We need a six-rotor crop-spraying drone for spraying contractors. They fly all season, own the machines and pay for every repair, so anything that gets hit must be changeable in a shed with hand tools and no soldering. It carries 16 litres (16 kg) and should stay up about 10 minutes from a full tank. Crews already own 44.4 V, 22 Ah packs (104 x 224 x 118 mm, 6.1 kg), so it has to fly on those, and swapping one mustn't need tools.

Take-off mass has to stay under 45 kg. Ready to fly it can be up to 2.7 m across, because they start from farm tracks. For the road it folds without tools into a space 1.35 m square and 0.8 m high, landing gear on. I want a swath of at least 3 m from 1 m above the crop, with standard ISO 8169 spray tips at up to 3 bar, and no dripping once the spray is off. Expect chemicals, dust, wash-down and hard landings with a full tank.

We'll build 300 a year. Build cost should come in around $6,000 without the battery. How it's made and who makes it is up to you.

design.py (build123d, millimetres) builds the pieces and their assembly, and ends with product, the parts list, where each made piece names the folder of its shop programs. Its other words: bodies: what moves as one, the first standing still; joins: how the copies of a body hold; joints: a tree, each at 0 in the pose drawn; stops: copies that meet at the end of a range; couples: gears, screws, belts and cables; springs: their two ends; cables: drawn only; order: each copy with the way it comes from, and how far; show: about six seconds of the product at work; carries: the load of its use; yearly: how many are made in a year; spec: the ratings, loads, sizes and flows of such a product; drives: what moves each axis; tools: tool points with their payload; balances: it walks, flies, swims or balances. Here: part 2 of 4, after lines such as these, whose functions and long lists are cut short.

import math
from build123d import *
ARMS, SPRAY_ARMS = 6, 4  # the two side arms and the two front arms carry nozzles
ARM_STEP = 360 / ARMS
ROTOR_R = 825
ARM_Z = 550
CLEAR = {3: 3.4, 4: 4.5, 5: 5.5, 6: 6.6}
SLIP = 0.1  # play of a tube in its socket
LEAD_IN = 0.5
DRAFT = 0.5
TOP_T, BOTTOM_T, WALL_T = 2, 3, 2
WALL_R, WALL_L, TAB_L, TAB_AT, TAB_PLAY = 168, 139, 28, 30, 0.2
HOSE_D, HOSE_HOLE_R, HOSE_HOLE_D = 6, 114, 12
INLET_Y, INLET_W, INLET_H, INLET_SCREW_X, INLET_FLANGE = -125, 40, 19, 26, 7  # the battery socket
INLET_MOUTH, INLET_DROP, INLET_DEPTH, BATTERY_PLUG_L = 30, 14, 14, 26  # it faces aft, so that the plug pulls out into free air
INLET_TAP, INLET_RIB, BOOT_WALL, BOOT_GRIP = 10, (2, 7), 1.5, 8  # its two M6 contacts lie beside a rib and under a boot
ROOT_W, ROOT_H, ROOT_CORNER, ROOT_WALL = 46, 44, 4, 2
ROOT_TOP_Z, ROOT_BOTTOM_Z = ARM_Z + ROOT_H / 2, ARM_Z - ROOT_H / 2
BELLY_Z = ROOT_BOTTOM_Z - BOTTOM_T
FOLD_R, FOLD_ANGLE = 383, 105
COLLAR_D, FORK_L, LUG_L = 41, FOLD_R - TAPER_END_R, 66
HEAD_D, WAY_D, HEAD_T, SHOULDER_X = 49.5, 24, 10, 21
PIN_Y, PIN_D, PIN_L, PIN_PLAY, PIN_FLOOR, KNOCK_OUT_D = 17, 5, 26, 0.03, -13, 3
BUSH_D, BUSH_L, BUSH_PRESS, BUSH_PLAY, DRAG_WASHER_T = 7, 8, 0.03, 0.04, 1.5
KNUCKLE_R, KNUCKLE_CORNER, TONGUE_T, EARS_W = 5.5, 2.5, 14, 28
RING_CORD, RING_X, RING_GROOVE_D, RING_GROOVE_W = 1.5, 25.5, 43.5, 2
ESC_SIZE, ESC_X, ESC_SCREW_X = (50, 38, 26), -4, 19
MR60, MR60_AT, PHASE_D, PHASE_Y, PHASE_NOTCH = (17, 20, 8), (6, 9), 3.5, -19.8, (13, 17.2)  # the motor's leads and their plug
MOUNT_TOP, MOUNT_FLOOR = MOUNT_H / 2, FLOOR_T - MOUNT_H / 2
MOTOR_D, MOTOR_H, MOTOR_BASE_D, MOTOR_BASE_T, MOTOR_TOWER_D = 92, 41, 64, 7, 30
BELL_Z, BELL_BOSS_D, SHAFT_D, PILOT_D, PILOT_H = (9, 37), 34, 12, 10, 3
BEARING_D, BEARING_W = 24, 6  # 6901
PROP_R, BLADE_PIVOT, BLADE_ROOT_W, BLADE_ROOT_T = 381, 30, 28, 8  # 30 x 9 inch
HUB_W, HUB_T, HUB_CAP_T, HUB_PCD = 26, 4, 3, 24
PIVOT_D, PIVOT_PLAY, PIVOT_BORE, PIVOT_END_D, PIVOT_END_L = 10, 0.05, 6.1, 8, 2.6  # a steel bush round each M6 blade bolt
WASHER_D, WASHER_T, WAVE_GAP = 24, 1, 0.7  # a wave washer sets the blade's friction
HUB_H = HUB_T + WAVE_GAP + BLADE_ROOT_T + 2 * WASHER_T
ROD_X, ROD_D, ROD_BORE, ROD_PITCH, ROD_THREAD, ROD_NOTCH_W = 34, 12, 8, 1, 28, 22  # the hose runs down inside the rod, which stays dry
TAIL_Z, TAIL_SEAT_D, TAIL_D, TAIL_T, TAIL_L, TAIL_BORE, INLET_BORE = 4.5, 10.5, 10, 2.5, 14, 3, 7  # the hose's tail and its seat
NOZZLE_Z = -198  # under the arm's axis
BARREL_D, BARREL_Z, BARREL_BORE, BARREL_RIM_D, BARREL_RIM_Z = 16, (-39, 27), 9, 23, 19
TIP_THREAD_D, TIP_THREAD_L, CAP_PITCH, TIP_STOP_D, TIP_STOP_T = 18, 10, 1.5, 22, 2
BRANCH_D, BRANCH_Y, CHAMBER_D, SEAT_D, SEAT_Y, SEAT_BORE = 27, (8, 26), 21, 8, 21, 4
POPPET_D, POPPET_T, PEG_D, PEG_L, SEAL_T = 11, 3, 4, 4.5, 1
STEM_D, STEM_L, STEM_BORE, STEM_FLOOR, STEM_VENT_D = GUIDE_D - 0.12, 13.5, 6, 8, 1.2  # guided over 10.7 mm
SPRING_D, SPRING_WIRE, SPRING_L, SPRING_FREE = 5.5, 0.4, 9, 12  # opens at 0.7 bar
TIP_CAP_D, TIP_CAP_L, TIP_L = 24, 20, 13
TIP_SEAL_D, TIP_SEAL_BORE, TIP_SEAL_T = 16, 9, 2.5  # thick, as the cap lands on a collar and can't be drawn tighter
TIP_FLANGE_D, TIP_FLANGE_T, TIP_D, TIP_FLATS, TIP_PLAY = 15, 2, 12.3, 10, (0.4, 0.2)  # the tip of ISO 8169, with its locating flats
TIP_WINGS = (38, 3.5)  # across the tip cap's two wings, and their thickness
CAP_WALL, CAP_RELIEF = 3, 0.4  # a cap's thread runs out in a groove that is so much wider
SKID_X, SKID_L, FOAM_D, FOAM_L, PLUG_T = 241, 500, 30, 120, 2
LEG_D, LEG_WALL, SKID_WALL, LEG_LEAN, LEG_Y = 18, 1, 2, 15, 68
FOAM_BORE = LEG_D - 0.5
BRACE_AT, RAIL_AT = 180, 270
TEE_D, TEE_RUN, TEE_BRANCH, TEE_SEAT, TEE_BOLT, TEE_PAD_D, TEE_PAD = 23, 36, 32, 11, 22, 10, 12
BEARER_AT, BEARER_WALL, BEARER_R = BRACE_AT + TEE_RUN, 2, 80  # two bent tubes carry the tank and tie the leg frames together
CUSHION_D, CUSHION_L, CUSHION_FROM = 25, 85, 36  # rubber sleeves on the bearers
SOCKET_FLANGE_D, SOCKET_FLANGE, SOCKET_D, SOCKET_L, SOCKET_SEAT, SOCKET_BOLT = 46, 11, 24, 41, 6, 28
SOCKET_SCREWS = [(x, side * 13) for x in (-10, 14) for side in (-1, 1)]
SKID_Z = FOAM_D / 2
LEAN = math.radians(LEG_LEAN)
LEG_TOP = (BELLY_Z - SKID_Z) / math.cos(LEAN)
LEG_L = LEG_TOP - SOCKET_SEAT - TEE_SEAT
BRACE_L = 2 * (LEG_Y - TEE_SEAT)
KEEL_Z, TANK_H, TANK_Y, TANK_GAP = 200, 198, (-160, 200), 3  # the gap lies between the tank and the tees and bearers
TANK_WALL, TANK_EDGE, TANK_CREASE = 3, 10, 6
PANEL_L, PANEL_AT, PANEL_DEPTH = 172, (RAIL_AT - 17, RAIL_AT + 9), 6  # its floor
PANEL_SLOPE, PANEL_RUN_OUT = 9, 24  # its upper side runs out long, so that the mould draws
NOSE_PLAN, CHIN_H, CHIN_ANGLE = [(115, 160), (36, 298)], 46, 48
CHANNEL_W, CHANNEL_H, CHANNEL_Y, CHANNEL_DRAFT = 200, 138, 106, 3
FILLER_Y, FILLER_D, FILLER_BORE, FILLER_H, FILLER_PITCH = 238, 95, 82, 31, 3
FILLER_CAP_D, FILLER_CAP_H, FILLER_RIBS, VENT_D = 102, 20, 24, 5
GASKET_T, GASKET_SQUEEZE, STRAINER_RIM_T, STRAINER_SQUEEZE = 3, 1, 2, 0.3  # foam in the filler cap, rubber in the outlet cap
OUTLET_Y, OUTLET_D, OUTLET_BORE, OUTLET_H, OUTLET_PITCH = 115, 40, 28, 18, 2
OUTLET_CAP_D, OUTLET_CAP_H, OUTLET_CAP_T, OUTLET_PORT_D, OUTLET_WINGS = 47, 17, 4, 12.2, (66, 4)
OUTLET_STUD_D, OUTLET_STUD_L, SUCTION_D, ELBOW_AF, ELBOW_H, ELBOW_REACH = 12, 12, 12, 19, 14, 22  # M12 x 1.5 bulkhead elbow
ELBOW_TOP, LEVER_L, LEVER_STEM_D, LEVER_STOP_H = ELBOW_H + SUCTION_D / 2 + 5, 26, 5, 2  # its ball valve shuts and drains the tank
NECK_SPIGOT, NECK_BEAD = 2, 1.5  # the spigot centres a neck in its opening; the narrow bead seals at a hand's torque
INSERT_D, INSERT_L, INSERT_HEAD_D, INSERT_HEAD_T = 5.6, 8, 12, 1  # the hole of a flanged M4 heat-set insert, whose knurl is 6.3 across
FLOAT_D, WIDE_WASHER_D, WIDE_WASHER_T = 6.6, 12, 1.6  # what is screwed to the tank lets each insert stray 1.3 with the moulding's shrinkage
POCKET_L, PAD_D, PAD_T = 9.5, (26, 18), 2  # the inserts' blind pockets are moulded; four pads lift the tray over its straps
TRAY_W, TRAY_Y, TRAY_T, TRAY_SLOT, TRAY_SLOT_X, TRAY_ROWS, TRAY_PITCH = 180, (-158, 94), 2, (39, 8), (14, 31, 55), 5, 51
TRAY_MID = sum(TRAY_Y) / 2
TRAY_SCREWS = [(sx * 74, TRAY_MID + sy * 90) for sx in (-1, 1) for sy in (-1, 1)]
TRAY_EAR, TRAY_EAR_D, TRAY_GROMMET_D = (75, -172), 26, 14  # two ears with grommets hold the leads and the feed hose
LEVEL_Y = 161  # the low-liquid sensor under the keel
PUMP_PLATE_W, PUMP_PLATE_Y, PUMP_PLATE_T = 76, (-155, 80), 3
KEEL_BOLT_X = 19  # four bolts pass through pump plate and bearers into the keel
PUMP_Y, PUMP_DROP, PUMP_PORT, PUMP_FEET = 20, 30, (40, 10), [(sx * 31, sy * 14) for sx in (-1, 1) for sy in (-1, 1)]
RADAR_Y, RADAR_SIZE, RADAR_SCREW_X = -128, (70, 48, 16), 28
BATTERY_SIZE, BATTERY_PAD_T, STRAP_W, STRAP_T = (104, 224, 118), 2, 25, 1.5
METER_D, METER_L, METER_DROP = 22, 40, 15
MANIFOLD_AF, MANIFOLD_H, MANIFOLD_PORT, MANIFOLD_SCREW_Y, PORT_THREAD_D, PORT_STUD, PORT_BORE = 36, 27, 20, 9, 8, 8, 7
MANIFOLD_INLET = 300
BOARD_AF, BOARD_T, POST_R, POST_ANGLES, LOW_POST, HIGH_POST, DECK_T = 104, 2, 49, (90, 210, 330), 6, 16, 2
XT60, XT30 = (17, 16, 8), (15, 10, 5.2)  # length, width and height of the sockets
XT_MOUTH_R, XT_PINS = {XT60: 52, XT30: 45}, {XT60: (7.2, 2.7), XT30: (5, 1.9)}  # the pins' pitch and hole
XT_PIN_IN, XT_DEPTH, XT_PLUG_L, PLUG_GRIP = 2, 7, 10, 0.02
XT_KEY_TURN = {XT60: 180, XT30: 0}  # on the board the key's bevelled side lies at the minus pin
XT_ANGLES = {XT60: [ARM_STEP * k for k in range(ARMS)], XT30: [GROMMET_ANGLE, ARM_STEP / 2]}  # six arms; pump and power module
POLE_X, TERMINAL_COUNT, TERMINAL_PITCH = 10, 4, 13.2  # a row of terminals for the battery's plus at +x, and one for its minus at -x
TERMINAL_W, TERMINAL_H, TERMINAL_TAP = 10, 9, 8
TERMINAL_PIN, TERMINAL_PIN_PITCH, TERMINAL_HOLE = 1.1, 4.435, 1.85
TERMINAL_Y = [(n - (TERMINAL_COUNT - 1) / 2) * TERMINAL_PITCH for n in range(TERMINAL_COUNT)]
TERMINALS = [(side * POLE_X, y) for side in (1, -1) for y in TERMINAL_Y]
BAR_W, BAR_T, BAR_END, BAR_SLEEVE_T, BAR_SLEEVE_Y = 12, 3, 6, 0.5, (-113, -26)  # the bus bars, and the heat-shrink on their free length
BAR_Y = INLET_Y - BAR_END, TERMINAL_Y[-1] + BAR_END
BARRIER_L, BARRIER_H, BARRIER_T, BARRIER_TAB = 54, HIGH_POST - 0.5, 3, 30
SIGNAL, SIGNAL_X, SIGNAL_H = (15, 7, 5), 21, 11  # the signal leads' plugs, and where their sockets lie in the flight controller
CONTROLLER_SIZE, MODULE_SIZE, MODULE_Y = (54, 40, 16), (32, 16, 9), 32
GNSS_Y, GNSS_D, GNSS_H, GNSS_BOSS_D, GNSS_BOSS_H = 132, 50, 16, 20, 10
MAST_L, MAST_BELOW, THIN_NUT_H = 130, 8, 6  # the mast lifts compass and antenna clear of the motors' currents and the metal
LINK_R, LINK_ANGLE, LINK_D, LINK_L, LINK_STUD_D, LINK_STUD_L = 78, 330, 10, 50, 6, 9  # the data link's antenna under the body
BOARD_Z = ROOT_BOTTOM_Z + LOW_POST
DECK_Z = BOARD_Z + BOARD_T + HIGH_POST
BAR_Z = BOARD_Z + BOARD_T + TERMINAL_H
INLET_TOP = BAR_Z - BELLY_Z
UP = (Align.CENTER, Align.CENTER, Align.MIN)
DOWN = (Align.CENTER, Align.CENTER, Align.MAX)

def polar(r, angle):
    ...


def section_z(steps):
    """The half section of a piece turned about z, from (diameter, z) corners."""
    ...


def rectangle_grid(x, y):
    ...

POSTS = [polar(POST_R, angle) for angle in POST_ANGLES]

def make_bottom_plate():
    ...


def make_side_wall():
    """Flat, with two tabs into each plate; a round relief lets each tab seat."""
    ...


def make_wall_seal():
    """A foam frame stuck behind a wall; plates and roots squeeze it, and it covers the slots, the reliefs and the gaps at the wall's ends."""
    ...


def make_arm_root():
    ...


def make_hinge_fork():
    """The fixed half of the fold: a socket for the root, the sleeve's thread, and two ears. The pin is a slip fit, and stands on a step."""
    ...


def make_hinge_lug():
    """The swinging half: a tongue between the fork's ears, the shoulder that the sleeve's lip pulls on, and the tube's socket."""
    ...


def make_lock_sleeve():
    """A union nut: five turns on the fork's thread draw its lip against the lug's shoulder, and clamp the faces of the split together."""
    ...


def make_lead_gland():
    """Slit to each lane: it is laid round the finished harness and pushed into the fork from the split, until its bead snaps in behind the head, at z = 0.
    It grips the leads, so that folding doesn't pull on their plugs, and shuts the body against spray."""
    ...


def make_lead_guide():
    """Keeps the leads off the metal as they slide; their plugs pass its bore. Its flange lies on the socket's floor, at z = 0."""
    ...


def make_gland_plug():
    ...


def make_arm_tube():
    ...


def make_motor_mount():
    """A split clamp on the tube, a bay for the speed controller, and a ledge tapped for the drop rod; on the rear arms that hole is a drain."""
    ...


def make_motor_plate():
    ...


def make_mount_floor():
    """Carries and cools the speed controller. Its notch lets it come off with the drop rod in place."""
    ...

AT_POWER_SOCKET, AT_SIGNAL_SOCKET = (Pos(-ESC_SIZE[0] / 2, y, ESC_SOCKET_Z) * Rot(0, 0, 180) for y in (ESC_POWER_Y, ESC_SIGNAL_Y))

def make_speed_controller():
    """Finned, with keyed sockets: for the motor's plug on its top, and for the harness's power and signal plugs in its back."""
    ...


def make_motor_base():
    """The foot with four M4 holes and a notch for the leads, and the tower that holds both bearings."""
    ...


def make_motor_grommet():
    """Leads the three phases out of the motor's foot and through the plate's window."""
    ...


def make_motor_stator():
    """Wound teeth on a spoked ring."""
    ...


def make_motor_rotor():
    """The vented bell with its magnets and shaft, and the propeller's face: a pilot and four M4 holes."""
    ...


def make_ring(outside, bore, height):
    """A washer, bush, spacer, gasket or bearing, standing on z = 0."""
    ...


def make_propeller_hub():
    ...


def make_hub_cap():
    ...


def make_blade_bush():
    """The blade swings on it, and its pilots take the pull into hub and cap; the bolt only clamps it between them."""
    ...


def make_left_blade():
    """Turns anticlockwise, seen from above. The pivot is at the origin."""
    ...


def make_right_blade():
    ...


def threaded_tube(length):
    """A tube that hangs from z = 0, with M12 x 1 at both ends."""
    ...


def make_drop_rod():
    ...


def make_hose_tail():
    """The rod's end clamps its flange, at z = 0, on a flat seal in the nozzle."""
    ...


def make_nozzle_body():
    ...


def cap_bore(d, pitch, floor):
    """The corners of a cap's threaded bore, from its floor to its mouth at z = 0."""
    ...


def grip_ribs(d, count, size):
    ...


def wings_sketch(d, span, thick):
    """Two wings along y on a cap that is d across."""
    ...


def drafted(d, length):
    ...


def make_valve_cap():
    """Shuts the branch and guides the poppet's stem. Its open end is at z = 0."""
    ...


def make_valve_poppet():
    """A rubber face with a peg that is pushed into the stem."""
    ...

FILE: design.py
def make_valve_stem():
    """Keeps the poppet square to its seat. It has the guide's draft, the spring lies in its bore, and three grooves vent the room behind it."""
    with BuildPart() as stem:
        revolve(section_z([(PEG_D, 0), (STEM_D, 0), (drafted(STEM_D, STEM_L - 0.3), STEM_L - 0.3), (drafted(STEM_D, STEM_L) - 0.6, STEM_L),
                           (STEM_BORE, STEM_L), (drafted(STEM_BORE, STEM_L), STEM_FLOOR), (0, STEM_FLOOR), (0, PEG_L + 1), (PEG_D, PEG_L + 1)]), Axis.Z)
        with BuildSketch():
            with PolarLocations(STEM_D / 2, 3, 60):
                Circle(STEM_VENT_D / 2)
        extrude(amount=STEM_L, taper=-DRAFT, mode=Mode.SUBTRACT)
    return stem.part


def tip_key(round_play=0, flat_play=0):
    """The section of the tip's shoulder, with its flats along y."""
    with BuildSketch() as key:
        Circle((TIP_D + round_play) / 2)
        Rectangle(TIP_FLATS + flat_play, 2 * TIP_D, mode=Mode.INTERSECT)
    return key.sketch


def make_tip_cap():
    """Its slot keys the tip, and it lands on the barrel's collar, so the fan comes back to the same line. Its open end is at z = 0."""
    floor = TIP_CAP_L - CAP_WALL
    with BuildPart() as cap:
        revolve(section_z([(TIP_CAP_D - 0.4, 0), (TIP_CAP_D - 1.2, TIP_CAP_L), (0, TIP_CAP_L), (0, floor),
                           *cap_bore(TIP_THREAD_D, CAP_PITCH, floor)]), Axis.Z)
        extrude(tip_key(*TIP_PLAY), TIP_CAP_L, mode=Mode.SUBTRACT)
        extrude(grip_ribs(TIP_CAP_D - 0.4, 10, 2.4), TIP_CAP_L - 2, taper=1)
        extrude(wings_sketch(TIP_CAP_D, *TIP_WINGS), TIP_CAP_L - 5, taper=1)
    return cap.part


def make_spray_tip():
    """The fan spreads along its groove and its flats, y."""
    with BuildPart() as tip:
        Cylinder(TIP_FLANGE_D / 2, TIP_FLANGE_T, align=UP)
        extrude(tip_key(), TIP_L - 4)
        with Locations((0, 0, TIP_L - 4)):
            Cone(TIP_FLATS / 2 - 0.2, TIP_FLATS / 2 - 1, 4, align=UP)
        revolve(section_z([(0, 0), (7, 0), (7, TIP_L - 7), (1.6, TIP_L - 4), (1.6, TIP_L), (0, TIP_L)]), Axis.Z, mode=Mode.SUBTRACT)
        with BuildSketch(Plane.XZ):
            Polygon((0, TIP_L - 3), (1.5, TIP_L), (-1.5, TIP_L), align=None)
        extrude(amount=TIP_D, both=True, mode=Mode.SUBTRACT)
    return tip.part


def make_outlet_elbow():
    """A push-in swivel elbow with a ball valve, standing on z = 0, its hose port toward +x. A half ring on its top stops the lever."""
    with BuildPart() as elbow:
        with BuildSketch():
            RegularPolygon(ELBOW_AF / 2, 6, major_radius=False, rotation=30)
        extrude(amount=ELBOW_H - SUCTION_D / 2 - 3.5)
        Cylinder(ELBOW_AF / 2 - 0.5, ELBOW_TOP + LEVER_STOP_H, align=UP)
        with Locations((0, 0, ELBOW_TOP)):
            Box(ELBOW_AF, ELBOW_AF, LEVER_STOP_H, align=(Align.CENTER, Align.MIN, Align.MIN), mode=Mode.SUBTRACT)
            Cylinder((LEVER_STEM_D + SLIP) / 2, 3 * LEVER_STOP_H, mode=Mode.SUBTRACT)
        with BuildSketch(Plane.YZ):
            with Locations((0, ELBOW_H)):
                Circle(SUCTION_D / 2 + 2)
        extrude(amount=ELBOW_REACH)
        Cylinder(OUTLET_STUD_D / 2, OUTLET_STUD_L, align=DOWN)
        with BuildSketch(Plane.YZ):
            with Locations((0, ELBOW_H)):
                Circle(SUCTION_D / 2 - 1)
        extrude(amount=ELBOW_REACH, mode=Mode.SUBTRACT)
        with Locations((0, 0, ELBOW_H + SUCTION_D / 2)):
            Cylinder(0.32 * OUTLET_STUD_D, ELBOW_H + SUCTION_D + OUTLET_STUD_L, align=DOWN, mode=Mode.SUBTRACT)
    return elbow.part


def make_outlet_lever():
    """It lies along the port when the valve is open; the elbow's top is at z = 0."""
    r = ELBOW_AF / 2 - 0.5
    with BuildPart() as lever:
        with BuildSketch(Plane.XY.offset(SLIP)):
            Circle(r)
            Rectangle(r, r, align=(Align.MIN, Align.MIN), mode=Mode.INTERSECT)
        extrude(amount=LEVER_STOP_H)
        Cylinder(LEVER_STEM_D / 2, 3 * LEVER_STOP_H - 2 * SLIP)
        with BuildSketch(Plane.XY.offset(LEVER_STOP_H + SLIP)):
            Circle(r)
            SlotCenterPoint((LEVER_L / 2, 0), (LEVER_L, 0), 7)
        extrude(amount=5)
    return lever.part


def make_fitting(hose):
    """A straight push-in fitting with an M8 x 1 stud toward -z."""
    with BuildPart() as fitting:
        with BuildSketch():
            RegularPolygon(hose / 2 + 3, 6, major_radius=False)
        extrude(amount=6)
        revolve(section_z([(0, -PORT_STUD), (PORT_THREAD_D, -PORT_STUD), (PORT_THREAD_D, 1), (hose + 5, 1), (hose + 5, 14), (hose + 2, 14),
                           (hose + 2, 15), (hose + 5, 15), (hose + 5, 16), (0, 16)]), Axis.Z)
        Cylinder(hose / 2 - 1.2, 40, mode=Mode.SUBTRACT)
    return fitting.part


MANIFOLD_ANGLES = [ARM_STEP * k for k in range(SPRAY_ARMS)] + [MANIFOLD_INLET]


def make_manifold():
    """Hexagon bar with five ports that meet in the middle; its top is at z = 0."""
    with BuildPart() as manifold:
        with BuildSketch():
            RegularPolygon(MANIFOLD_AF / 2, 6, major_radius=False, rotation=30)
        extrude(amount=-MANIFOLD_H)
        for angle in MANIFOLD_ANGLES:
            with Locations(Pos(0, 0, -MANIFOLD_PORT) * Rot(0, 0, angle) * Rot(0, 90, 0) * Pos(0, 0, MANIFOLD_AF / 2)):
                Cylinder(PORT_THREAD_D / 2, PORT_STUD + 1, align=DOWN, mode=Mode.SUBTRACT)
                Cylinder(PORT_BORE / 2, MANIFOLD_AF / 2 + 1, align=DOWN, mode=Mode.SUBTRACT)
        with Locations((0, -MANIFOLD_SCREW_Y), (0, MANIFOLD_SCREW_Y)):
            Cylinder(3 / 2, 9, align=DOWN, mode=Mode.SUBTRACT)
    return manifold.part


# ---------------------------------------------------------------- landing gear
LEG_HOLES = [s - TEE_SEAT for s in (TEE_BOLT, BRACE_AT, RAIL_AT, LEG_TOP - SOCKET_BOLT)]
BRACE_HOLES = [TEE_BOLT - TEE_SEAT, BRACE_L - TEE_BOLT + TEE_SEAT]
SKID_TUBE_L = SKID_L - 2 * PLUG_T
SKID_HOLES = [SKID_TUBE_L / 2 + side * LEG_Y for side in (-1, 1)]


def gear_tube(length, holes, wall=LEG_WALL):
    """A tube along x with cross holes for M4 bolts."""
    with BuildPart() as tube:
        with BuildSketch(Plane.YZ):
            Circle(LEG_D / 2)
            Circle(LEG_D / 2 - wall, mode=Mode.SUBTRACT)
        extrude(amount=length)
        with Locations(*[(x, 0) for x in holes]):
            Cylinder(CLEAR[4] / 2, 2 * LEG_D, mode=Mode.SUBTRACT)
    return tube.part


def make_leg():
    """The hole for the bearer's tee lies square to the others."""
    with BuildPart() as leg:
        add(gear_tube(LEG_L, LEG_HOLES))
        with Locations((BEARER_AT - TEE_SEAT, 0)):
            Cylinder(CLEAR[4] / 2, 2 * LEG_D, rotation=(90, 0, 0), mode=Mode.SUBTRACT)
    return leg.part


def make_brace():
    return gear_tube(BRACE_L, BRACE_HOLES)


def make_skid():
    return gear_tube(SKID_TUBE_L, SKID_HOLES, SKID_WALL)


def by_leg(along, inward):
    """The x and z of a point that lies so far up a leg and so far in from its axis."""
    return SKID_X - along * math.sin(LEAN) - inward * math.cos(LEAN), SKID_Z + along * math.cos(LEAN) - inward * math.sin(LEAN)


def inward_to(along, z):
    """How far in from a leg's axis a line square to it comes down to that height."""
    return (by_leg(along, 0)[1] - z) / math.sin(LEAN)


BEARER_Z = KEEL_Z - INSERT_HEAD_T - LEG_D / 2
BEARER_KNEE = inward_to(BEARER_AT, BEARER_Z)


def on_bearer(side, inward):
    """A point on a bearer's slope, from the middle of the bearer."""
    x, z = by_leg(BEARER_AT, inward)
    return side * x, 0, z - BEARER_Z


def make_bearer():
    """Level under the keel; its ends rise square to the legs."""
    corners = [on_bearer(-1, TEE_SEAT), on_bearer(-1, BEARER_KNEE), on_bearer(1, BEARER_KNEE), on_bearer(1, TEE_SEAT)]
    with BuildPart() as bearer:
        with BuildLine() as path:
            FilletPolyline(*corners, radius=BEARER_R)
        with BuildSketch(Plane(corners[0], z_dir=Vector(corners[1]) - corners[0])):
            Circle(LEG_D / 2)
            Circle(LEG_D / 2 - BEARER_WALL, mode=Mode.SUBTRACT)
        sweep(path=path.line)
        with Locations((-KEEL_BOLT_X, 0), (KEEL_BOLT_X, 0)):
            Cylinder(FLOAT_D / 2, 2 * LEG_D, mode=Mode.SUBTRACT)
        with Locations(on_bearer(-1, TEE_BOLT), on_bearer(1, TEE_BOLT)):
            Cylinder(CLEAR[4] / 2, 2 * LEG_D, rotation=(90, 0, 0), mode=Mode.SUBTRACT)
    return bearer.part


def make_tank_cushion():
    return make_ring(CUSHION_D, FOAM_BORE, CUSHION_L)


def make_skid_sleeve():
    return make_ring(FOAM_D, FOAM_BORE, FOAM_L)


def make_skid_plug():
    """Three ribs grip the tube's bore."""
    inside = LEG_D - 2 * SKID_WALL
    ribs = [corner for z in (-2, -5, -8) for corner in ((inside - 1, z), (inside + 0.6, z), (inside + 0.6, z - 1), (inside - 1, z - 2))]
    with BuildPart() as plug:
        revolve(section_z([(0, PLUG_T), (LEG_D - 2, PLUG_T), (LEG_D, PLUG_T - 1), (LEG_D, 0), (inside - 1, 0), *ribs, (inside - 2, -12),
                           (inside - 5, -12), (inside - 5, 0), (0, 0)]), Axis.Z)
    return plug.part


def tee_outside():
    with BuildPart() as tee:
        with BuildSketch(Plane.YZ):
            Circle(TEE_D / 2)
        extrude(amount=TEE_RUN / 2, both=True)
        with BuildSketch(Plane.XZ):
            Circle(TEE_D / 2 - 0.1)
        extrude(amount=-TEE_BRANCH)
        with BuildSketch():
            with Locations((0, 0), (0, TEE_BOLT)):
                Circle(TEE_PAD_D / 2 + 0.4)
        extrude(amount=TEE_PAD, both=True, taper=2)
    return tee.part


def make_tee():
    """One tube passes through its run, along x; the other seats in its branch, along y."""
    with BuildPart() as tee:
        add(tee_outside())
        with BuildSketch(Plane.YZ):
            Circle((LEG_D + SLIP) / 2)
        extrude(amount=TEE_RUN, both=True, mode=Mode.SUBTRACT)
        with BuildSketch(Plane.XZ.offset(-TEE_SEAT)):
            Circle((LEG_D + SLIP) / 2)
        extrude(amount=-TEE_BRANCH, mode=Mode.SUBTRACT)
        with Locations((0, 0), (0, TEE_BOLT)):
            Cylinder(CLEAR[4] / 2, 2 * TEE_D, mode=Mode.SUBTRACT)
    return tee.part


def make_leg_socket():
    """Built along the leg, z up and x outward; its top is cut to the legs' lean."""
    bore, belly = LEG_D + SLIP, Plane.XY.rotated((0, LEG_LEAN, 0))
    with BuildPart() as socket:
        revolve(section_z([(0, SOCKET_FLANGE), (SOCKET_FLANGE_D, SOCKET_FLANGE), (SOCKET_FLANGE_D, LEAD_IN - SOCKET_FLANGE),
                           (SOCKET_FLANGE_D - 1, -SOCKET_FLANGE), (SOCKET_D, -SOCKET_FLANGE), (SOCKET_D, LEAD_IN - SOCKET_L),
                           (SOCKET_D - 1, -SOCKET_L), (bore + 1, -SOCKET_L), (bore, LEAD_IN - SOCKET_L), (bore, -SOCKET_SEAT),
                           (0, -SOCKET_SEAT)]), Axis.Z)
        split(bisect_by=belly, keep=Keep.BOTTOM)
        with BuildSketch(belly):
            with Locations(*SOCKET_SCREWS):
                Circle(4 / 2)
        extrude(amount=-SOCKET_FLANGE - 5, mode=Mode.SUBTRACT)
        with Locations((0, 0, -SOCKET_BOLT)):
            Cylinder(CLEAR[4] / 2, 2 * SOCKET_D, rotation=(0, 90, 0), mode=Mode.SUBTRACT)
    return socket.part


# ---------------------------------------------------------------- tank
LEG_FRAME = Location(Plane((SKID_X, 0, SKID_Z), x_dir=(0, 1, 0), z_dir=(math.cos(LEAN), 0, math.sin(LEAN))))
SIDES = [LEG_FRAME, Rot(0, 0, 180) * LEG_FRAME]
FLIP = Rot(180, 0, 0)

# The tank's flanks follow the legs, and its V bottom the bearers
FLANK_IN, BOTTOM_AT = TEE_PAD + TANK_GAP, BEARER_AT + LEG_D / 2 + TANK_GAP
TOP_AT = (KEEL_Z + TANK_H - by_leg(0, FLANK_IN)[1]) / math.cos(LEAN)
TANK_HALF = [(x, z - KEEL_Z) for x, z in (by_leg(BOTTOM_AT, inward_to(BOTTOM_AT, KEEL_Z)), by_leg(BOTTOM_AT, FLANK_IN), by_leg(TOP_AT, FLANK_IN))]

# Where the inserts stand in the tank's skin, z pointing out of it
KEEL_BOLTS = rectangle_grid(KEEL_BOLT_X, LEG_Y)
KEEL_SEATS = [Pos(x, y, 0) * FLIP for x, y in KEEL_BOLTS]
TRAY_SEATS = [Pos(x, y, CHANNEL_H + PAD_T) for x, y in TRAY_SCREWS]
LEVEL_SEAT = Pos(0, LEVEL_Y, 0) * FLIP
INSERT_SEATS = [*KEEL_SEATS, *TRAY_SEATS, LEVEL_SEAT]


def creases(part):
    """The edges at which two faces meet at an angle."""
    normals = {}
    for face in part.faces():
        for edge in face.edges():
            normals.setdefault(edge, []).append(face.normal_at(edge @ 0.5))
    return [edge for edge, pair in normals.items() if len(pair) == 2 and pair[0].dot(pair[1]) < 0.999]


def flank_panel(inset):
    """The hollow behind a rail, in a leg frame; for the tank's room each of its sides is set in by the wall."""
    slope, run_out = (inset * math.tan(math.atan2(PANEL_DEPTH, width) / 2) for width in (PANEL_SLOPE, PANEL_RUN_OUT))
    with BuildPart() as panel:
        for depth, grow, grow_up in ((PANEL_DEPTH, slope, run_out), (0, slope + PANEL_SLOPE, run_out + PANEL_RUN_OUT)):
            with BuildSketch(Plane.XY.offset(-FLANK_IN - inset - depth)):
                with Locations((0, PANEL_AT[0] - grow)):
                    Rectangle(PANEL_L + 2 * grow, PANEL_AT[1] - PANEL_AT[0] + grow + grow_up, align=(Align.CENTER, Align.MIN))
        loft(ruled=True)
    return panel.part


def tank_form(inset=0):
    """The tank's skin, or its room if set in by the wall: a V-bottomed body, the filler's nose, the battery's channel, the flanks' panels and the inserts' pockets."""
    chin = Plane((0, TANK_Y[1], CHIN_H), x_dir=(1, 0, 0), z_dir=(0, *polar(1, 90 + CHIN_ANGLE)))
    with BuildPart() as tank:
        with BuildSketch(Plane.XZ.offset(-TANK_Y[0] - inset)):
            Polygon(*TANK_HALF, *[(-x, z) for x, z in TANK_HALF[::-1]], align=None)
            if inset:
                offset(amount=-inset, kind=Kind.INTERSECTION)
        extrude(amount=TANK_Y[0] - TANK_Y[1] + 2 * inset)
        with BuildPart():
            with BuildSketch(Plane.XY.offset(TANK_H - inset)):
                Polygon(*NOSE_PLAN, *[(-x, y) for x, y in NOSE_PLAN[::-1]], align=None)
                if inset:
                    offset(amount=-inset, kind=Kind.INTERSECTION)
            extrude(amount=TANK_HALF[1][1] - TANK_H)
            split(bisect_by=chin.offset(inset), keep=Keep.TOP)
        with BuildSketch(Plane.XY.offset(TANK_H)):
            with Locations((0, CHANNEL_Y + inset)):
                Rectangle(CHANNEL_W + 2 * inset, 2 * CHANNEL_W, align=(Align.CENTER, Align.MAX))
        extrude(amount=CHANNEL_H - inset - TANK_H, taper=CHANNEL_DRAFT, mode=Mode.SUBTRACT)
        with Locations(*[Pos(0, 0, -KEEL_Z) * side for side in SIDES]):
            add(flank_panel(inset), mode=Mode.SUBTRACT)
        fillet([edge for edge in tank.edges() if edge.is_interior], TANK_CREASE + inset)
        fillet(creases(tank.part), TANK_EDGE - inset)
        with BuildPart(mode=Mode.PRIVATE) as pocket:
            Cylinder(INSERT_D / 2 + inset, POCKET_L + inset, align=DOWN)
            if inset:
                fillet(pocket.faces().sort_by(Axis.Z)[0].edges(), inset)
        with Locations(*[seat * Pos(0, 0, -inset) for seat in TRAY_SEATS]):
            Cone(PAD_D[0] / 2, PAD_D[1] / 2, PAD_T, align=DOWN)
        with Locations(*INSERT_SEATS):
            add(pocket.part, mode=Mode.SUBTRACT)
    return tank.part


def make_tank():
    with BuildPart() as tank:
        add(tank_form())
        add(tank_form(TANK_WALL), mode=Mode.SUBTRACT)
        for place, d in ((Pos(0, FILLER_Y, TANK_H), FILLER_BORE + 2 * NECK_SPIGOT), (Pos(0, OUTLET_Y, 0), OUTLET_BORE + 2 * NECK_SPIGOT)):
            with Locations(place):
                Cylinder(d / 2, 2 * TANK_WALL + 2, mode=Mode.SUBTRACT)
    return tank.part


def neck_sizes(d, bore, height, pitch):
    """A neck's spigot, its thread relief, and the height at which its thread begins."""
    return bore + 2 * NECK_SPIGOT - 0.2, d - 1.5 * pitch, height - 3.5 * pitch - 2


def neck_mouth(d, bore, height, pitch):
    """The corners of a neck's mouth, from the sealing bead to the thread."""
    top = height - NECK_BEAD
    return [(bore + 2 * NECK_BEAD, height), (bore + 2 * NECK_BEAD, top), (d - pitch, top), (d, top - pitch / 2)]


def neck(d, bore, height, pitch):
    """A neck that is spun by a mandrel on its thread and so welded on the tank's skin, at z = 0."""
    spigot, root, thread_from = neck_sizes(d, bore, height, pitch)
    with BuildPart() as ring:
        revolve(section_z([(bore, -TANK_WALL), (spigot, -TANK_WALL), (spigot, 0), (d, 0), (d, thread_from - 2 * pitch),
                           (root, thread_from - 2 * pitch), (root, thread_from), (d, thread_from),
                           *neck_mouth(d, bore, height, pitch)[::-1], (bore, height)]), Axis.Z)
    return ring.part


def make_filler_neck():
    return neck(FILLER_D, FILLER_BORE, FILLER_H, FILLER_PITCH)


def make_outlet_neck():
    return neck(OUTLET_D, OUTLET_BORE, OUTLET_H, OUTLET_PITCH)


def make_filler_cap():
    """Ribbed for the hand, with a hole for the vent valve. Its open end is at z = 0."""
    floor = FILLER_CAP_H - CAP_WALL
    with BuildPart() as cap:
        revolve(section_z([(FILLER_CAP_D, 0), (FILLER_CAP_D - 1.4, FILLER_CAP_H - 1), (FILLER_CAP_D - 3, FILLER_CAP_H), (VENT_D, FILLER_CAP_H),
                           (VENT_D, floor), *cap_bore(FILLER_D, FILLER_PITCH, floor)]), Axis.Z)
        extrude(grip_ribs(FILLER_CAP_D, FILLER_RIBS, 4), FILLER_CAP_H - 2, taper=1)
    return cap.part


def make_filler_gasket():
    return make_ring(FILLER_D + CAP_RELIEF + 0.08, FILLER_BORE - 2, GASKET_T)  # it snaps behind the cap's thread, a little tight


def make_valve_seal():
    return make_ring(BRANCH_D, CHAMBER_D, SEAL_T)


def make_vent_valve():
    """A rubber duckbill that lets air into the tank; its flange lies under the cap, at z = 0, and a barb snaps over the top."""
    stem = VENT_D + 0.4
    with BuildPart() as valve:
        revolve(section_z([(3, CAP_WALL + 1), (VENT_D - 0.4, CAP_WALL + 1), (VENT_D + 1.2, CAP_WALL), (stem, CAP_WALL), (stem, 0), (11, 0), (11, -1.5),
                           (7, -1.5), (2, -11), (0, -11), (0, -9), (3, -5)]), Axis.Z)
    return valve.part


def make_outlet_cap():
    """Winged for the hand. It holds the strainer; the suction elbow swivels in a stud that passes through it to a nut. Its open end is at z = 0."""
    floor = OUTLET_CAP_H - OUTLET_CAP_T
    with BuildPart() as cap:
        revolve(section_z([(OUTLET_CAP_D, 0), (OUTLET_CAP_D - 0.8, OUTLET_CAP_H - 1), (OUTLET_CAP_D - 3, OUTLET_CAP_H),
                           (OUTLET_PORT_D, OUTLET_CAP_H), (OUTLET_PORT_D + 0.1, floor), *cap_bore(OUTLET_D, OUTLET_PITCH, floor)]), Axis.Z)
        extrude(grip_ribs(OUTLET_CAP_D, 14, 3), OUTLET_CAP_H - 2, taper=1)
        extrude(wings_sketch(OUTLET_CAP_D, *OUTLET_WINGS), OUTLET_CAP_H - 2, taper=1)
    return cap.part


def make_strainer():
    """A mesh thimble on a rubber rim, which also seals the outlet cap."""
    with BuildPart() as strainer:
        revolve(section_z([(22, 0), (OUTLET_D - 1, 0), (OUTLET_D - 1, STRAINER_RIM_T), (24, STRAINER_RIM_T), (22, 36), (0, 36), (0, 35),
                           (20, 35)]), Axis.Z)
        with Locations((0, 0, 19)):
            with PolarLocations(11, 8):
                Box(6, 4, 26, mode=Mode.SUBTRACT)
    return strainer.part


TRAY_ROW_Y = [TRAY_MID + (row - (TRAY_ROWS - 1) / 2) * TRAY_PITCH for row in range(TRAY_ROWS)]
TRAY_EARS = [(side * TRAY_EAR[0], TRAY_EAR[1]) for side in (-1, 1)]


def make_battery_tray():
    with BuildPart() as tray:
        with BuildSketch():
            with Locations((0, TRAY_MID)):
                RectangleRounded(TRAY_W, TRAY_Y[1] - TRAY_Y[0], 8)
            for x, y in TRAY_EARS:
                SlotCenterPoint((x, TRAY_Y[0]), (x, y), TRAY_EAR_D)
            with Locations(*TRAY_EARS):
                Circle(TRAY_GROMMET_D / 2, mode=Mode.SUBTRACT)
            with Locations(*[(side * x, y) for x in TRAY_SLOT_X for side in (-1, 1) for y in TRAY_ROW_Y]):
                SlotOverall(*TRAY_SLOT, rotation=90, mode=Mode.SUBTRACT)
            with Locations(*TRAY_SCREWS):
                Circle(FLOAT_D / 2, mode=Mode.SUBTRACT)
        extrude(amount=TRAY_T)
    return tray.part


def make_pump_plate():
    with BuildPart() as plate:
        with BuildSketch():
            with Locations((0, sum(PUMP_PLATE_Y) / 2)):
                RectangleRounded(PUMP_PLATE_W, PUMP_PLATE_Y[1] - PUMP_PLATE_Y[0], 8)
            with Locations(*KEEL_BOLTS):
                Circle(FLOAT_D / 2, mode=Mode.SUBTRACT)
            with Locations(*[(x, PUMP_Y + y) for x, y in PUMP_FEET], *[(side * RADAR_SCREW_X, RADAR_Y) for side in (-1, 1)]):
                Circle(CLEAR[4] / 2, mode=Mode.SUBTRACT)
            with Locations((0, PUMP_Y - 50)):
                RectangleRounded(PUMP_PLATE_W - 30, 50, 8, mode=Mode.SUBTRACT)
        extrude(amount=PUMP_PLATE_T)
    return plate.part


def make_pump():
    """Feet at z = 0, the head toward +y with its inlet toward -x and its outlet toward +x, the motor's fixed end behind."""
    with BuildPart() as pump:
        with BuildSketch():
            RectangleRounded(PUMP_PLATE_W - 2, 40, 5)
            with Locations(*PUMP_FEET):
                Circle(4 / 2, mode=Mode.SUBTRACT)
        extrude(amount=-7)
        axis = Plane((0, 0, -PUMP_DROP), x_dir=(1, 0, 0), z_dir=(0, 1, 0))
        with BuildSketch(axis):
            RectangleRounded(52, 52, 10)
        extrude(amount=24, both=True)
        with Locations(axis):
            Cylinder(22, 52, align=DOWN)
        with Locations((0, PUMP_PORT[1], -PUMP_DROP)):
            Cylinder(9, PUMP_PORT[0], rotation=(0, -90, 0), align=UP)
            Cylinder(7, PUMP_PORT[0], rotation=(0, 90, 0), align=UP)
        with Locations(axis.offset(-52)):
            Cylinder(3.05, 16, align=UP, mode=Mode.SUBTRACT)
    return pump.part


def make_pump_rotor():
    with BuildPart() as rotor:
        revolve(section_z([(0, -15), (6, -15), (6, 0), (10, 0), (10, 0.6), (43, 0.6), (43, 22), (37, 25), (0, 25)]), Axis.Z)
        with Locations((0, 0, 25)):
            with PolarLocations(12, 5):
                Cylinder(3.5, 4, align=DOWN, mode=Mode.SUBTRACT)
    return rotor.part


def make_flow_meter():
    """Its lug, tapped M4, lies at z = 0; the inlet points down and the outlet toward -x."""
    with BuildPart() as meter:
        Cylinder(5, METER_DROP, align=DOWN)
        with Locations((-METER_L / 2 + 6, 0, -METER_DROP)):
            Cylinder(METER_D / 2, METER_L, rotation=(0, 90, 0))
            Cylinder(6.5, METER_L / 2 + 10, rotation=(0, -90, 0), align=UP)
            Cylinder(6.5, METER_D / 2 + 10, align=DOWN)
        Cylinder(4 / 2, 9, align=DOWN, mode=Mode.SUBTRACT)
    return meter.part


def make_level_sensor():
    with BuildPart() as sensor:
        revolve(section_z([(0, -6), (4, -6), (4, 0), (18, 0), (18, 9), (15, 11), (0, 11)]), Axis.Z)
    return sensor.part


def make_module(size, holes=()):
    """A cased module standing on z = 0, with M4 holes in its base."""
    with BuildPart() as module:
        with BuildSketch():
            RectangleRounded(*size[:2], 3)
        extrude(amount=size[2])
        chamfer(module.faces().sort_by(Axis.Z)[-1].edges(), 1)
        if holes:
            with Locations(*holes):
                Cylinder(4 / 2, 9, align=UP, mode=Mode.SUBTRACT)
    return module.part


def make_battery():
    with BuildPart() as battery:
        Box(*BATTERY_SIZE, align=UP)
        fillet(battery.edges(), 4)
    return battery.part


def make_battery_pad():
    with BuildPart() as pad:
        with BuildSketch():
            RectangleRounded(BATTERY_SIZE[0] - 2, BATTERY_SIZE[1], 6)
        extrude(amount=BATTERY_PAD_T)
    return pad.part


def make_battery_strap():
    """A loop round the battery and under the tray, through the outer slots; the tray's underside is at z = 0."""
    w, h = BATTERY_SIZE[0], BATTERY_SIZE[2] + BATTERY_PAD_T + TRAY_T
    with BuildPart() as strap:
        with BuildSketch(Plane.XZ):
            with Locations((0, h / 2)):
                RectangleRounded(w + 2 * STRAP_T, h + 2 * STRAP_T, 2 + STRAP_T)
                RectangleRounded(w, h, 2, mode=Mode.SUBTRACT)
        extrude(amount=STRAP_W / 2, both=True)
    return strap.part

# ---------------------------------------------------------------- electronics
def board_sketch():
    with BuildSketch() as board:
        RegularPolygon(BOARD_AF / 2, ARMS, major_radius=False, rotation=ARM_STEP / 2)
        with Locations(*POSTS):
            Circle(3.2 / 2, mode=Mode.SUBTRACT)
        for size, (pitch, hole) in XT_PINS.items():
            with Locations(*[Rot(0, 0, angle) * Pos(XT_MOUTH_R[size] - size[0] + XT_PIN_IN, 0) for angle in XT_ANGLES[size]]):
                with GridLocations(0, pitch, 1, 2):
                    Circle(hole / 2, mode=Mode.SUBTRACT)
        with Locations(*TERMINALS):
            with GridLocations(TERMINAL_PIN_PITCH, TERMINAL_PIN_PITCH, 3, 3):
                Circle(TERMINAL_HOLE / 2, mode=Mode.SUBTRACT)
    return board.sketch


def make_distribution_board():
    with BuildPart() as board:
        extrude(board_sketch(), BOARD_T)
    return board.part


def make_power_terminal():
    """A tinned block with an M5 thread; its nine pins go down through the board."""
    with BuildPart() as terminal:
        Box(TERMINAL_W, TERMINAL_W, TERMINAL_H, align=UP)
        with GridLocations(TERMINAL_PIN_PITCH, TERMINAL_PIN_PITCH, 3, 3):
            Box(TERMINAL_PIN, TERMINAL_PIN, BOARD_T + 0.5, align=DOWN)
        with Locations((0, 0, TERMINAL_H)):
            Cylinder(5 / 2, TERMINAL_TAP, align=DOWN, mode=Mode.SUBTRACT)
    return terminal.part


BAR_HOLES = [(INLET_Y, CLEAR[6]), *[(y, CLEAR[5]) for y in TERMINAL_Y]]


def make_bus_bar():
    """Carries one pole from the battery socket to its row of terminals. Five screws in line hold it, so it can't turn."""
    with BuildPart() as bar:
        with BuildSketch(Plane.XZ.offset(-BAR_Y[0])):
            Rectangle(BAR_W, BAR_T)
        extrude(amount=BAR_Y[0] - BAR_Y[1])
        for y, d in BAR_HOLES:
            with Locations((0, y)):
                Cylinder(d / 2, BAR_T, mode=Mode.SUBTRACT)
    return bar.part


def make_bar_sleeve():
    with BuildPart() as sleeve:
        with BuildSketch(Plane.XZ.offset(-BAR_SLEEVE_Y[0])):
            RectangleRounded(BAR_W + 2 * BAR_SLEEVE_T, BAR_T + 2 * BAR_SLEEVE_T, BAR_SLEEVE_T)
            Rectangle(BAR_W - 2 * PLUG_GRIP, BAR_T - 2 * PLUG_GRIP, mode=Mode.SUBTRACT)
        extrude(amount=BAR_SLEEVE_Y[0] - BAR_SLEEVE_Y[1])
    return sleeve.part


def make_pole_barrier():
    """Hangs between the two rows of terminals by a tab in the deck, whose underside is at y = 0."""
    with BuildPart() as barrier:
        with BuildSketch():
            Rectangle(BARRIER_L, BARRIER_H, align=(Align.CENTER, Align.MAX))
            Rectangle(BARRIER_TAB, 2 * DECK_T)
            with Locations(*[(side * (BARRIER_TAB / 2 + 1.2), 0) for side in (-1, 1)]):
                Circle(1.2, mode=Mode.SUBTRACT)
        extrude(amount=BARRIER_T)
    return barrier.part


def make_avionics_deck():
    """Carries the modules, and covers the terminals and their screws."""
    with BuildPart() as deck:
        with BuildSketch() as plan:
            RegularPolygon(BOARD_AF / 2, ARMS, major_radius=False, rotation=ARM_STEP / 2)
            fillet(plan.vertices(), 6)
            with Locations(*POSTS):
                Circle(CLEAR[3] / 2, mode=Mode.SUBTRACT)
            SlotCenterToCenter(BARRIER_TAB + TAB_PLAY, BARRIER_T + TAB_PLAY, rotation=90, mode=Mode.SUBTRACT)
        extrude(amount=DECK_T)
    return deck.part


# One output for each arm, on the side that faces it
OUTPUTS = [Rot(0, 0, turn) * Pos(x, y, SIGNAL_H) * Rot(0, 0, angle) for turn in (0, 180)
           for x, y, angle in ((CONTROLLER_SIZE[0] / 2, 0, 0), (SIGNAL_X, CONTROLLER_SIZE[1] / 2, 90), (-SIGNAL_X, CONTROLLER_SIZE[1] / 2, 90))]


def make_flight_controller():
    with BuildPart() as controller:
        add(make_module(CONTROLLER_SIZE))
        for at in OUTPUTS:
            extrude(at * xt_key(SIGNAL, 1), -XT_DEPTH, mode=Mode.SUBTRACT)
    return controller.part


def xt_key(size, inset):
    """The keyed section of an XT plug, across x."""
    w, h = size[1] / 2 - inset, size[2] / 2 - inset
    with BuildSketch(Plane.YZ) as key:
        Polygon((-w, -h), (w - h / 2, -h), (w, -h / 2), (w, h / 2), (w - h / 2, h), (-w, h), align=None)
    return key.sketch


def make_xt_socket(size):
    """Its mouth is at x = 0; its two pins go down through the board."""
    pitch, hole = XT_PINS[size]
    with BuildPart() as socket:
        Box(*size, align=(Align.MAX, Align.CENTER, Align.CENTER))
        extrude(Rot(XT_KEY_TURN[size], 0, 0) * xt_key(size, 1), -XT_DEPTH, mode=Mode.SUBTRACT)
        with Locations(*[(XT_PIN_IN - size[0], side * pitch / 2) for side in (-1, 1)]):
            Cylinder(hole / 2 - 0.15, size[2] / 2 + BOARD_T + 1, align=DOWN)
    return socket.part


def make_xt_plug(size):
    with BuildPart() as plug:
        extrude(xt_key(size, 0), XT_PLUG_L)
        extrude(xt_key(size, 1 - PLUG_GRIP), -XT_DEPTH)
    return plug.part


AT_INLET_MOUTH = Pos(0, -INLET_MOUTH, -INLET_DROP) * Rot(-90, 0, 0)  # z points into the socket


def inlet_tower(grow=0):
    """The plan of the socket's tower, which stands up through the bottom plate."""
    with BuildSketch() as tower:
        RectangleRounded(INLET_W - 0.4 + 2 * grow, INLET_H - 0.4 + 2 * grow, 3 + grow)
    return tower.sketch


def inlet_key(grow=0):
    """The section of the plug's nose; one square corner keys the poles."""
    w, h = INLET_W - 5 + 2 * grow, INLET_H - 4 + 2 * grow
    with BuildSketch() as key:
        SlotOverall(w, h)
        Rectangle(w / 2, h / 2, align=(Align.MIN, Align.MIN))
    return key.sketch


def make_battery_socket():
    """An angled socket. Its flange lies under the bottom plate, at z = 0, its mouth faces aft, and the bus bars lie on its tower."""
    with BuildPart() as socket:
        with BuildSketch():
            RectangleRounded(2 * INLET_SCREW_X + 9, INLET_H + 4, 4)
            with Locations((-INLET_SCREW_X, 0), (INLET_SCREW_X, 0)):
                Circle(3 / 2, mode=Mode.SUBTRACT)
        extrude(amount=-INLET_FLANGE)
        with BuildSketch(Plane(AT_INLET_MOUTH)):
            RectangleRounded(INLET_W + 2, INLET_H + 2, 4)
        extrude(amount=INLET_MOUTH + INLET_H / 2)
        extrude(AT_INLET_MOUTH * inlet_key(), INLET_DEPTH, mode=Mode.SUBTRACT)
        extrude(inlet_tower(), INLET_TOP)
        with Locations((0, 0, INLET_TOP)):
            Box(INLET_RIB[0], INLET_H - 1, INLET_RIB[1], align=UP)
        with Locations((-POLE_X, 0, INLET_TOP), (POLE_X, 0, INLET_TOP)):
            Cylinder(6 / 2, INLET_TAP, align=DOWN, mode=Mode.SUBTRACT)
    return socket.part


def make_socket_boot():
    """Pushed over the socket's tower, whose top is at z = 0, with a notch for each bar."""
    with BuildPart() as boot:
        extrude(Pos(0, 0, -BOOT_GRIP) * inlet_tower(BOOT_WALL), BOOT_GRIP + INLET_RIB[1] + BOOT_WALL)
        extrude(Pos(0, 0, -BOOT_GRIP) * inlet_tower(-SLIP), BOOT_GRIP + INLET_RIB[1], mode=Mode.SUBTRACT)
        with Locations((-POLE_X, 0, BAR_T), (POLE_X, 0, BAR_T)):
            Box(BAR_W + 2 * SLIP, INLET_H, BOOT_GRIP + BAR_T, align=(Align.CENTER, Align.MIN, Align.MAX), mode=Mode.SUBTRACT)
    return boot.part


def make_battery_plug():
    with BuildPart() as plug:
        extrude(inlet_key(PLUG_GRIP), INLET_DEPTH)
        with BuildSketch():
            RectangleRounded(INLET_W, INLET_H, 3)
        extrude(amount=-BATTERY_PLUG_L)
    return plug.part


def make_grommet(bore, d, grip):
    """For a hole d across in a wall that lies from z = 0 to grip; its lower lip is pushed through."""
    with BuildPart() as grommet:
        revolve(section_z([(bore, -2.5), (d - 1, -2.5), (d + 2, -0.5), (d + 2, 0), (d, 0), (d, grip), (d + 4, grip), (d + 4, grip + 2),
                           (bore, grip + 2)]), Axis.Z)
    return grommet.part


def make_antenna_mast():
    return threaded_tube(MAST_L)


def make_gnss_antenna():
    """Its boss screws on to the mast, whose top is at z = 0; a jam nut sets its heading."""
    with BuildPart() as antenna:
        Cylinder(GNSS_D / 2, GNSS_H, align=UP)
        fillet(antenna.faces().sort_by(Axis.Z)[-1].edges(), 6)
        Cylinder(GNSS_BOSS_D / 2, GNSS_BOSS_H, align=DOWN)
        Cylinder(ROD_D / 2, GNSS_BOSS_H, align=DOWN, mode=Mode.SUBTRACT)
        Cylinder(ROD_D / 2, 2, align=UP, mode=Mode.SUBTRACT)
    return antenna.part


def make_link_antenna():
    with BuildPart() as antenna:
        revolve(section_z([(0, LINK_STUD_L), (LINK_STUD_D, LINK_STUD_L), (LINK_STUD_D, 0), (LINK_D, 0), (LINK_D, -12), (LINK_D - 2, 2 - LINK_L),
                           (LINK_D - 5, -LINK_L), (0, -LINK_L)]), Axis.Z)
    return antenna.part


# ---------------------------------------------------------------- standard parts
def make_cap_screw(d, length):
    head, key = {3: (5.5, 2.5), 4: (7, 3)}[d]
    with BuildPart() as screw:
        revolve(section_z([(0, -length), (0.78 * d, -length), (d, 0.12 * d - length), (d, 0), (head, 0), (head, 0.9 * d), (0.9 * head, d),
                           (0, d)]), Axis.Z)
        with BuildSketch(Plane.XY.offset(d)):
            RegularPolygon(key / 2, 6, major_radius=False)
        extrude(amount=-0.55 * d, mode=Mode.SUBTRACT)
    return screw.part


def make_button_screw(d, length):
    high, (head, key) = 0.55 * d, {3: (5.7, 2), 4: (7.6, 2.5), 5: (9.5, 3), 6: (10.5, 4)}[d]
    with BuildPart() as screw:
        revolve(section_z([(0, -length), (0.78 * d, -length), (d, 0.12 * d - length), (d, 0), (head, 0), (head, 0.15 * high),
                           (0.9 * head, 0.4 * high), (0.45 * head, high), (0, high)]), Axis.Z)
        with BuildSketch(Plane.XY.offset(high)):
            RegularPolygon(key / 2, 6, major_radius=False)
        extrude(amount=-0.6 * high, mode=Mode.SUBTRACT)
    return screw.part


def make_nut(d, across, high, collar=0):
    with BuildPart() as nut:
        with BuildSketch():
            RegularPolygon(across / 2, 6, major_radius=False, rotation=30)
        extrude(amount=high)
        if collar:
            Cylinder(0.45 * across, high + collar, align=UP)
        Cylinder(d / 2, high + collar, align=UP, mode=Mode.SUBTRACT)
    return nut.part


def make_o_ring(bore, cord):
    with BuildPart() as ring:
        Torus((bore + cord) / 2, cord / 2)
    return ring.part


def make_insert():
    """Its flange lies on z = 0."""
    with BuildPart() as insert:
        revolve(section_z([(4, INSERT_HEAD_T), (INSERT_HEAD_D, INSERT_HEAD_T), (INSERT_HEAD_D, 0), (INSERT_D + 0.04, 0),
                           (INSERT_D + 0.04, -INSERT_L), (4, -INSERT_L)]), Axis.Z)
    return insert.part


def make_pin():
    with BuildPart() as pin:
        Cylinder(PIN_D / 2, PIN_L, align=UP)
        chamfer(pin.edges().filter_by(GeomType.CIRCLE), LEAD_IN)
    return pin.part


# ---------------------------------------------------------------- places
ALONG_X, ALONG_Y = Rot(0, 90, 0), Rot(-90, 0, 0)  # they turn a piece's z along x or y
AT_ARM = [Pos(0, 0, ARM_Z) * Rot(0, 0, ARM_STEP * k) for k in range(ARMS)]
AT_FOLD = [arm * Pos(FOLD_R, 0, 0) for arm in AT_ARM]
AT_GLAND = [fold * Pos(-HEAD_T, 0, 0) * ALONG_X for fold in AT_FOLD]
AT_WALL = [arm * Rot(0, 0, ARM_STEP / 2) * Plane.YZ.offset(WALL_R - WALL_T / 2).location for arm in AT_ARM]
AT_MOUNT = [arm * Pos(ROTOR_R, 0, 0) for arm in AT_ARM]
AT_ESC = [mount * Pos(ESC_X, 0, MOUNT_FLOOR) for mount in AT_MOUNT]
AT_MOTOR = [mount * Pos(0, 0, MOUNT_TOP) for mount in AT_MOUNT]
AT_HUB = [motor * Pos(0, 0, MOTOR_H) for motor in AT_MOTOR]
AT_PIVOT = [hub * Pos(0, side * BLADE_PIVOT, 0) for hub in AT_HUB for side in (1, -1)]
AT_BLADE = [pivot * Pos(0, 0, (HUB_T + WAVE_GAP + HUB_H) / 2) * Rot(0, 0, 180) for pivot in AT_PIVOT]  # folded back over the arm
AT_ROD = [mount * Pos(ROD_X, 0, 0) for mount in AT_MOUNT[:SPRAY_ARMS]]
AT_NOZZLE = [rod * Pos(0, 0, NOZZLE_Z) * Rot(0, 0, 180 * (k >= 2)) for k, rod in enumerate(AT_ROD)]  # the branches point ahead of their arms
AT_BRANCH = [nozzle * ALONG_Y for nozzle in AT_NOZZLE]
AT_TIP = [nozzle * Pos(0, 0, BARREL_Z[0]) * FLIP for nozzle in AT_NOZZLE]
AT_FAN = [Pos(tip.position) * FLIP * Rot(0, 0, 90) for tip in AT_TIP]  # every fan spreads across the line of flight
AT_SOCKET = [side * Pos(x, LEG_TOP, 0) * Location(Plane((0, 0, 0), x_dir=(0, 0, 1), z_dir=(0, 1, 0))) for side in SIDES for x in (-LEG_Y, LEG_Y)]
AT_TEE = [side * Pos(end * LEG_Y, s, 0) * Rot(0, 0, 90 * end * bool(s)) for side in SIDES for s in (0, BRACE_AT, RAIL_AT) for end in (-1, 1)]
AT_TEE += [side * Plane((end * LEG_Y, BEARER_AT, 0), x_dir=(0, -end, 0), z_dir=(end, 0, 0)).location for side in SIDES for end in (-1, 1)]
AT_CUSHION = [Rot(0, 0, turn) * LEG_FRAME * Pos(y if turn == 0 else -y, BEARER_AT, -CUSHION_FROM) * FLIP for y in (-LEG_Y, LEG_Y) for turn in (0, 180)]
AT_TANK = Pos(0, 0, KEEL_Z)
AT_FILLER = AT_TANK * Pos(0, FILLER_Y, TANK_H)
AT_OUTLET = AT_TANK * Pos(0, OUTLET_Y, 0) * FLIP
PUMP_PLATE_Z = BEARER_Z - LEG_D / 2 - PUMP_PLATE_T
AT_PUMP = Pos(0, PUMP_Y, PUMP_PLATE_Z)
AT_PUMP_ROTOR = AT_PUMP * Pos(0, -52, -PUMP_DROP) * Rot(90, 0, 0)
AT_METER = LEG_FRAME * Pos(LEG_Y - TEE_BOLT, BRACE_AT, -TEE_PAD)
AT_PORT = [Pos(0, 0, BELLY_Z - MANIFOLD_PORT) * Rot(0, 0, angle) * Pos(MANIFOLD_AF / 2, 0, 0) * ALONG_X for angle in MANIFOLD_ANGLES]
AT_XT = {size: [Rot(0, 0, angle) * Pos(XT_MOUTH_R[size], 0, BOARD_Z + BOARD_T + size[2] / 2) for angle in angles]
         for size, angles in XT_ANGLES.items()}
AT_BAR = [Pos(side * POLE_X, 0, BAR_Z + BAR_T / 2) for side in (1, -1)]
AT_INLET = Pos(0, INLET_Y, BELLY_Z)
AT_CONTROLLER = Pos(0, 0, DECK_Z + DECK_T)
AT_SIGNAL = [at * AT_SIGNAL_SOCKET for at in AT_ESC] + [AT_CONTROLLER * at for at in OUTPUTS]
AT_MAST = Pos(0, GNSS_Y, ROOT_TOP_Z)
AT_GNSS = AT_MAST * Pos(0, 0, MAST_L - MAST_BELOW)
AT_LINK = Pos(*polar(LINK_R, LINK_ANGLE), BELLY_Z)
TRAY_Z = KEEL_Z + CHANNEL_H + PAD_T + INSERT_HEAD_T
BATTERY_Z = TRAY_Z + TRAY_T + BATTERY_PAD_T
CAP_SEAT = FILLER_H + GASKET_T - GASKET_SQUEEZE
OUTLET_SEAT = OUTLET_H + STRAINER_RIM_T - STRAINER_SQUEEZE
OUTLET_FACE = OUTLET_SEAT + OUTLET_CAP_T
AT_ELBOW = AT_OUTLET * Pos(0, 0, OUTLET_FACE) * Rot(0, 0, 180)

# The tees' bolts: (tee, along its branch). At the rails their heads lie inside, over the tank's sunk panels
RAIL_TEES, METER_TEE, BEARER_TEES = (4, 5, 10, 11), 3, (12, 13, 14, 15)
NUT_BOLTS = [(n, y) for n in range(len(AT_TEE)) for y in (0, TEE_BOLT) if (n, y) != (METER_TEE, TEE_BOLT)]
AT_GEAR_BOLT = [AT_TEE[n] * Pos(0, y, 0) * Rot(180 * (n in RAIL_TEES), 0, 0) for n, y in NUT_BOLTS]
AT_GEAR_BOLT += [socket * Pos(0, 0, -SOCKET_BOLT) * ALONG_X for socket in AT_SOCKET]

if __name__ == "__main__":
    side_wall = make_side_wall()
    wall_seal = make_wall_seal()
    arm_root = make_arm_root()
    fork = make_hinge_fork()
    lug = make_hinge_lug()
    sleeve = make_lock_sleeve()
    arm_tube = make_arm_tube()
    mount = make_motor_mount()
    motor_plate = make_motor_plate()
    mount_floor = make_mount_floor()
    esc = make_speed_controller()
    motor_base = make_motor_base()
    motor_grommet = make_motor_grommet()
    stator = make_motor_stator()
    rotor = make_motor_rotor()
    bearing = make_ring(BEARING_D, SHAFT_D, BEARING_W)
    circlip = make_ring(15.5, 10, 1.2)
    hub = make_propeller_hub()
    hub_cap = make_hub_cap()
    left_blade = make_left_blade()
    right_blade = make_right_blade()
    blade_bush = make_blade_bush()
    blade_washer = make_ring(WASHER_D, PIVOT_D + 0.2, WASHER_T)
    wave_washer = make_ring(20, 10.5, 0.5)
    nut_washer = make_ring(12, 6.4, 1.6)
    pin = make_pin()
    bush = make_ring(BUSH_D + BUSH_PRESS, PIN_D + BUSH_PLAY, BUSH_L)
    drag_washer = make_ring(2 * KNUCKLE_R, BUSH_D - 0.2, DRAG_WASHER_T)
    gland = make_lead_gland()
    gland_plug = make_gland_plug()
    guide = make_lead_guide()
    phase_plug = make_xt_plug(MR60)
    lock_ring = make_o_ring(COLLAR_D - 0.2, RING_CORD)
    drop_rod = make_drop_rod()
    nozzle = make_nozzle_body()
    valve_cap = make_valve_cap()
    poppet = make_valve_poppet()
    stem = make_valve_stem()
    valve_seal = make_valve_seal()
    spring = make_ring(SPRING_D, SPRING_D - 2 * SPRING_WIRE, SPRING_L)
    tip = make_spray_tip()
    tip_cap = make_tip_cap()
    tip_seal = make_ring(TIP_SEAL_D, TIP_SEAL_BORE, TIP_SEAL_T)
    hose_tail = make_hose_tail()
    tail_seal = make_ring(TAIL_D, 4, SEAL_T)
    small_fitting = make_fitting(HOSE_D)
    leg = make_leg()
    brace = make_brace()
    skid = make_skid()
    foam = make_skid_sleeve()
    skid_plug = make_skid_plug()
    tee = make_tee()
    leg_socket = make_leg_socket()
    bearer = make_bearer()
    cushion = make_tank_cushion()
    insert = make_insert()
    strap = make_battery_strap()
    low_post = make_ring(7, 3.2, LOW_POST)
    high_post = make_ring(7, 3.2, HIGH_POST)
    hose_grommet = make_grommet(HOSE_D, HOSE_HOLE_D, BOTTOM_T + ROOT_WALL)
    tray_grommet = make_grommet(10, TRAY_GROMMET_D, TRAY_T)
    arm_socket = make_xt_socket(XT60)
    arm_plug = make_xt_plug(XT60)
    signal_plug = make_xt_plug(SIGNAL)
    terminal = make_power_terminal()
    bus_bar = make_bus_bar()
    bar_sleeve = make_bar_sleeve()
    wide_washer = make_ring(WIDE_WASHER_D, 4.3, WIDE_WASHER_T)
    small_socket = make_xt_socket(XT30)
    small_plug = make_xt_plug(XT30)
    m3x5, m3x12, m3x35, m4x10, m4x25 = (make_cap_screw(*size) for size in ((3, 5), (3, 12), (3, 35), (4, 10), (4, 25)))
    b3x6, b3x8, b3x10, b5x10, b6x12, b6x30 = (make_button_screw(*size) for size in ((3, 6), (3, 8), (3, 10), (5, 10), (6, 12), (6, 30)))
    b4x8, b4x10, b4x12, b4x30 = (make_button_screw(4, length) for length in (8, 10, 12, 30))
    nut3 = make_nut(3, 5.5, 2.4, 1.6)
    nut4 = make_nut(4, 7, 3.2, 1.8)
    nut6 = make_nut(6, 10, 5.2, 1.8)
    nut12 = make_nut(12, 18, THIN_NUT_H)

    assembly = Compound(children=[
        Pos(0, 0, BELLY_Z) * make_bottom_plate(),  # Bottom plate-1
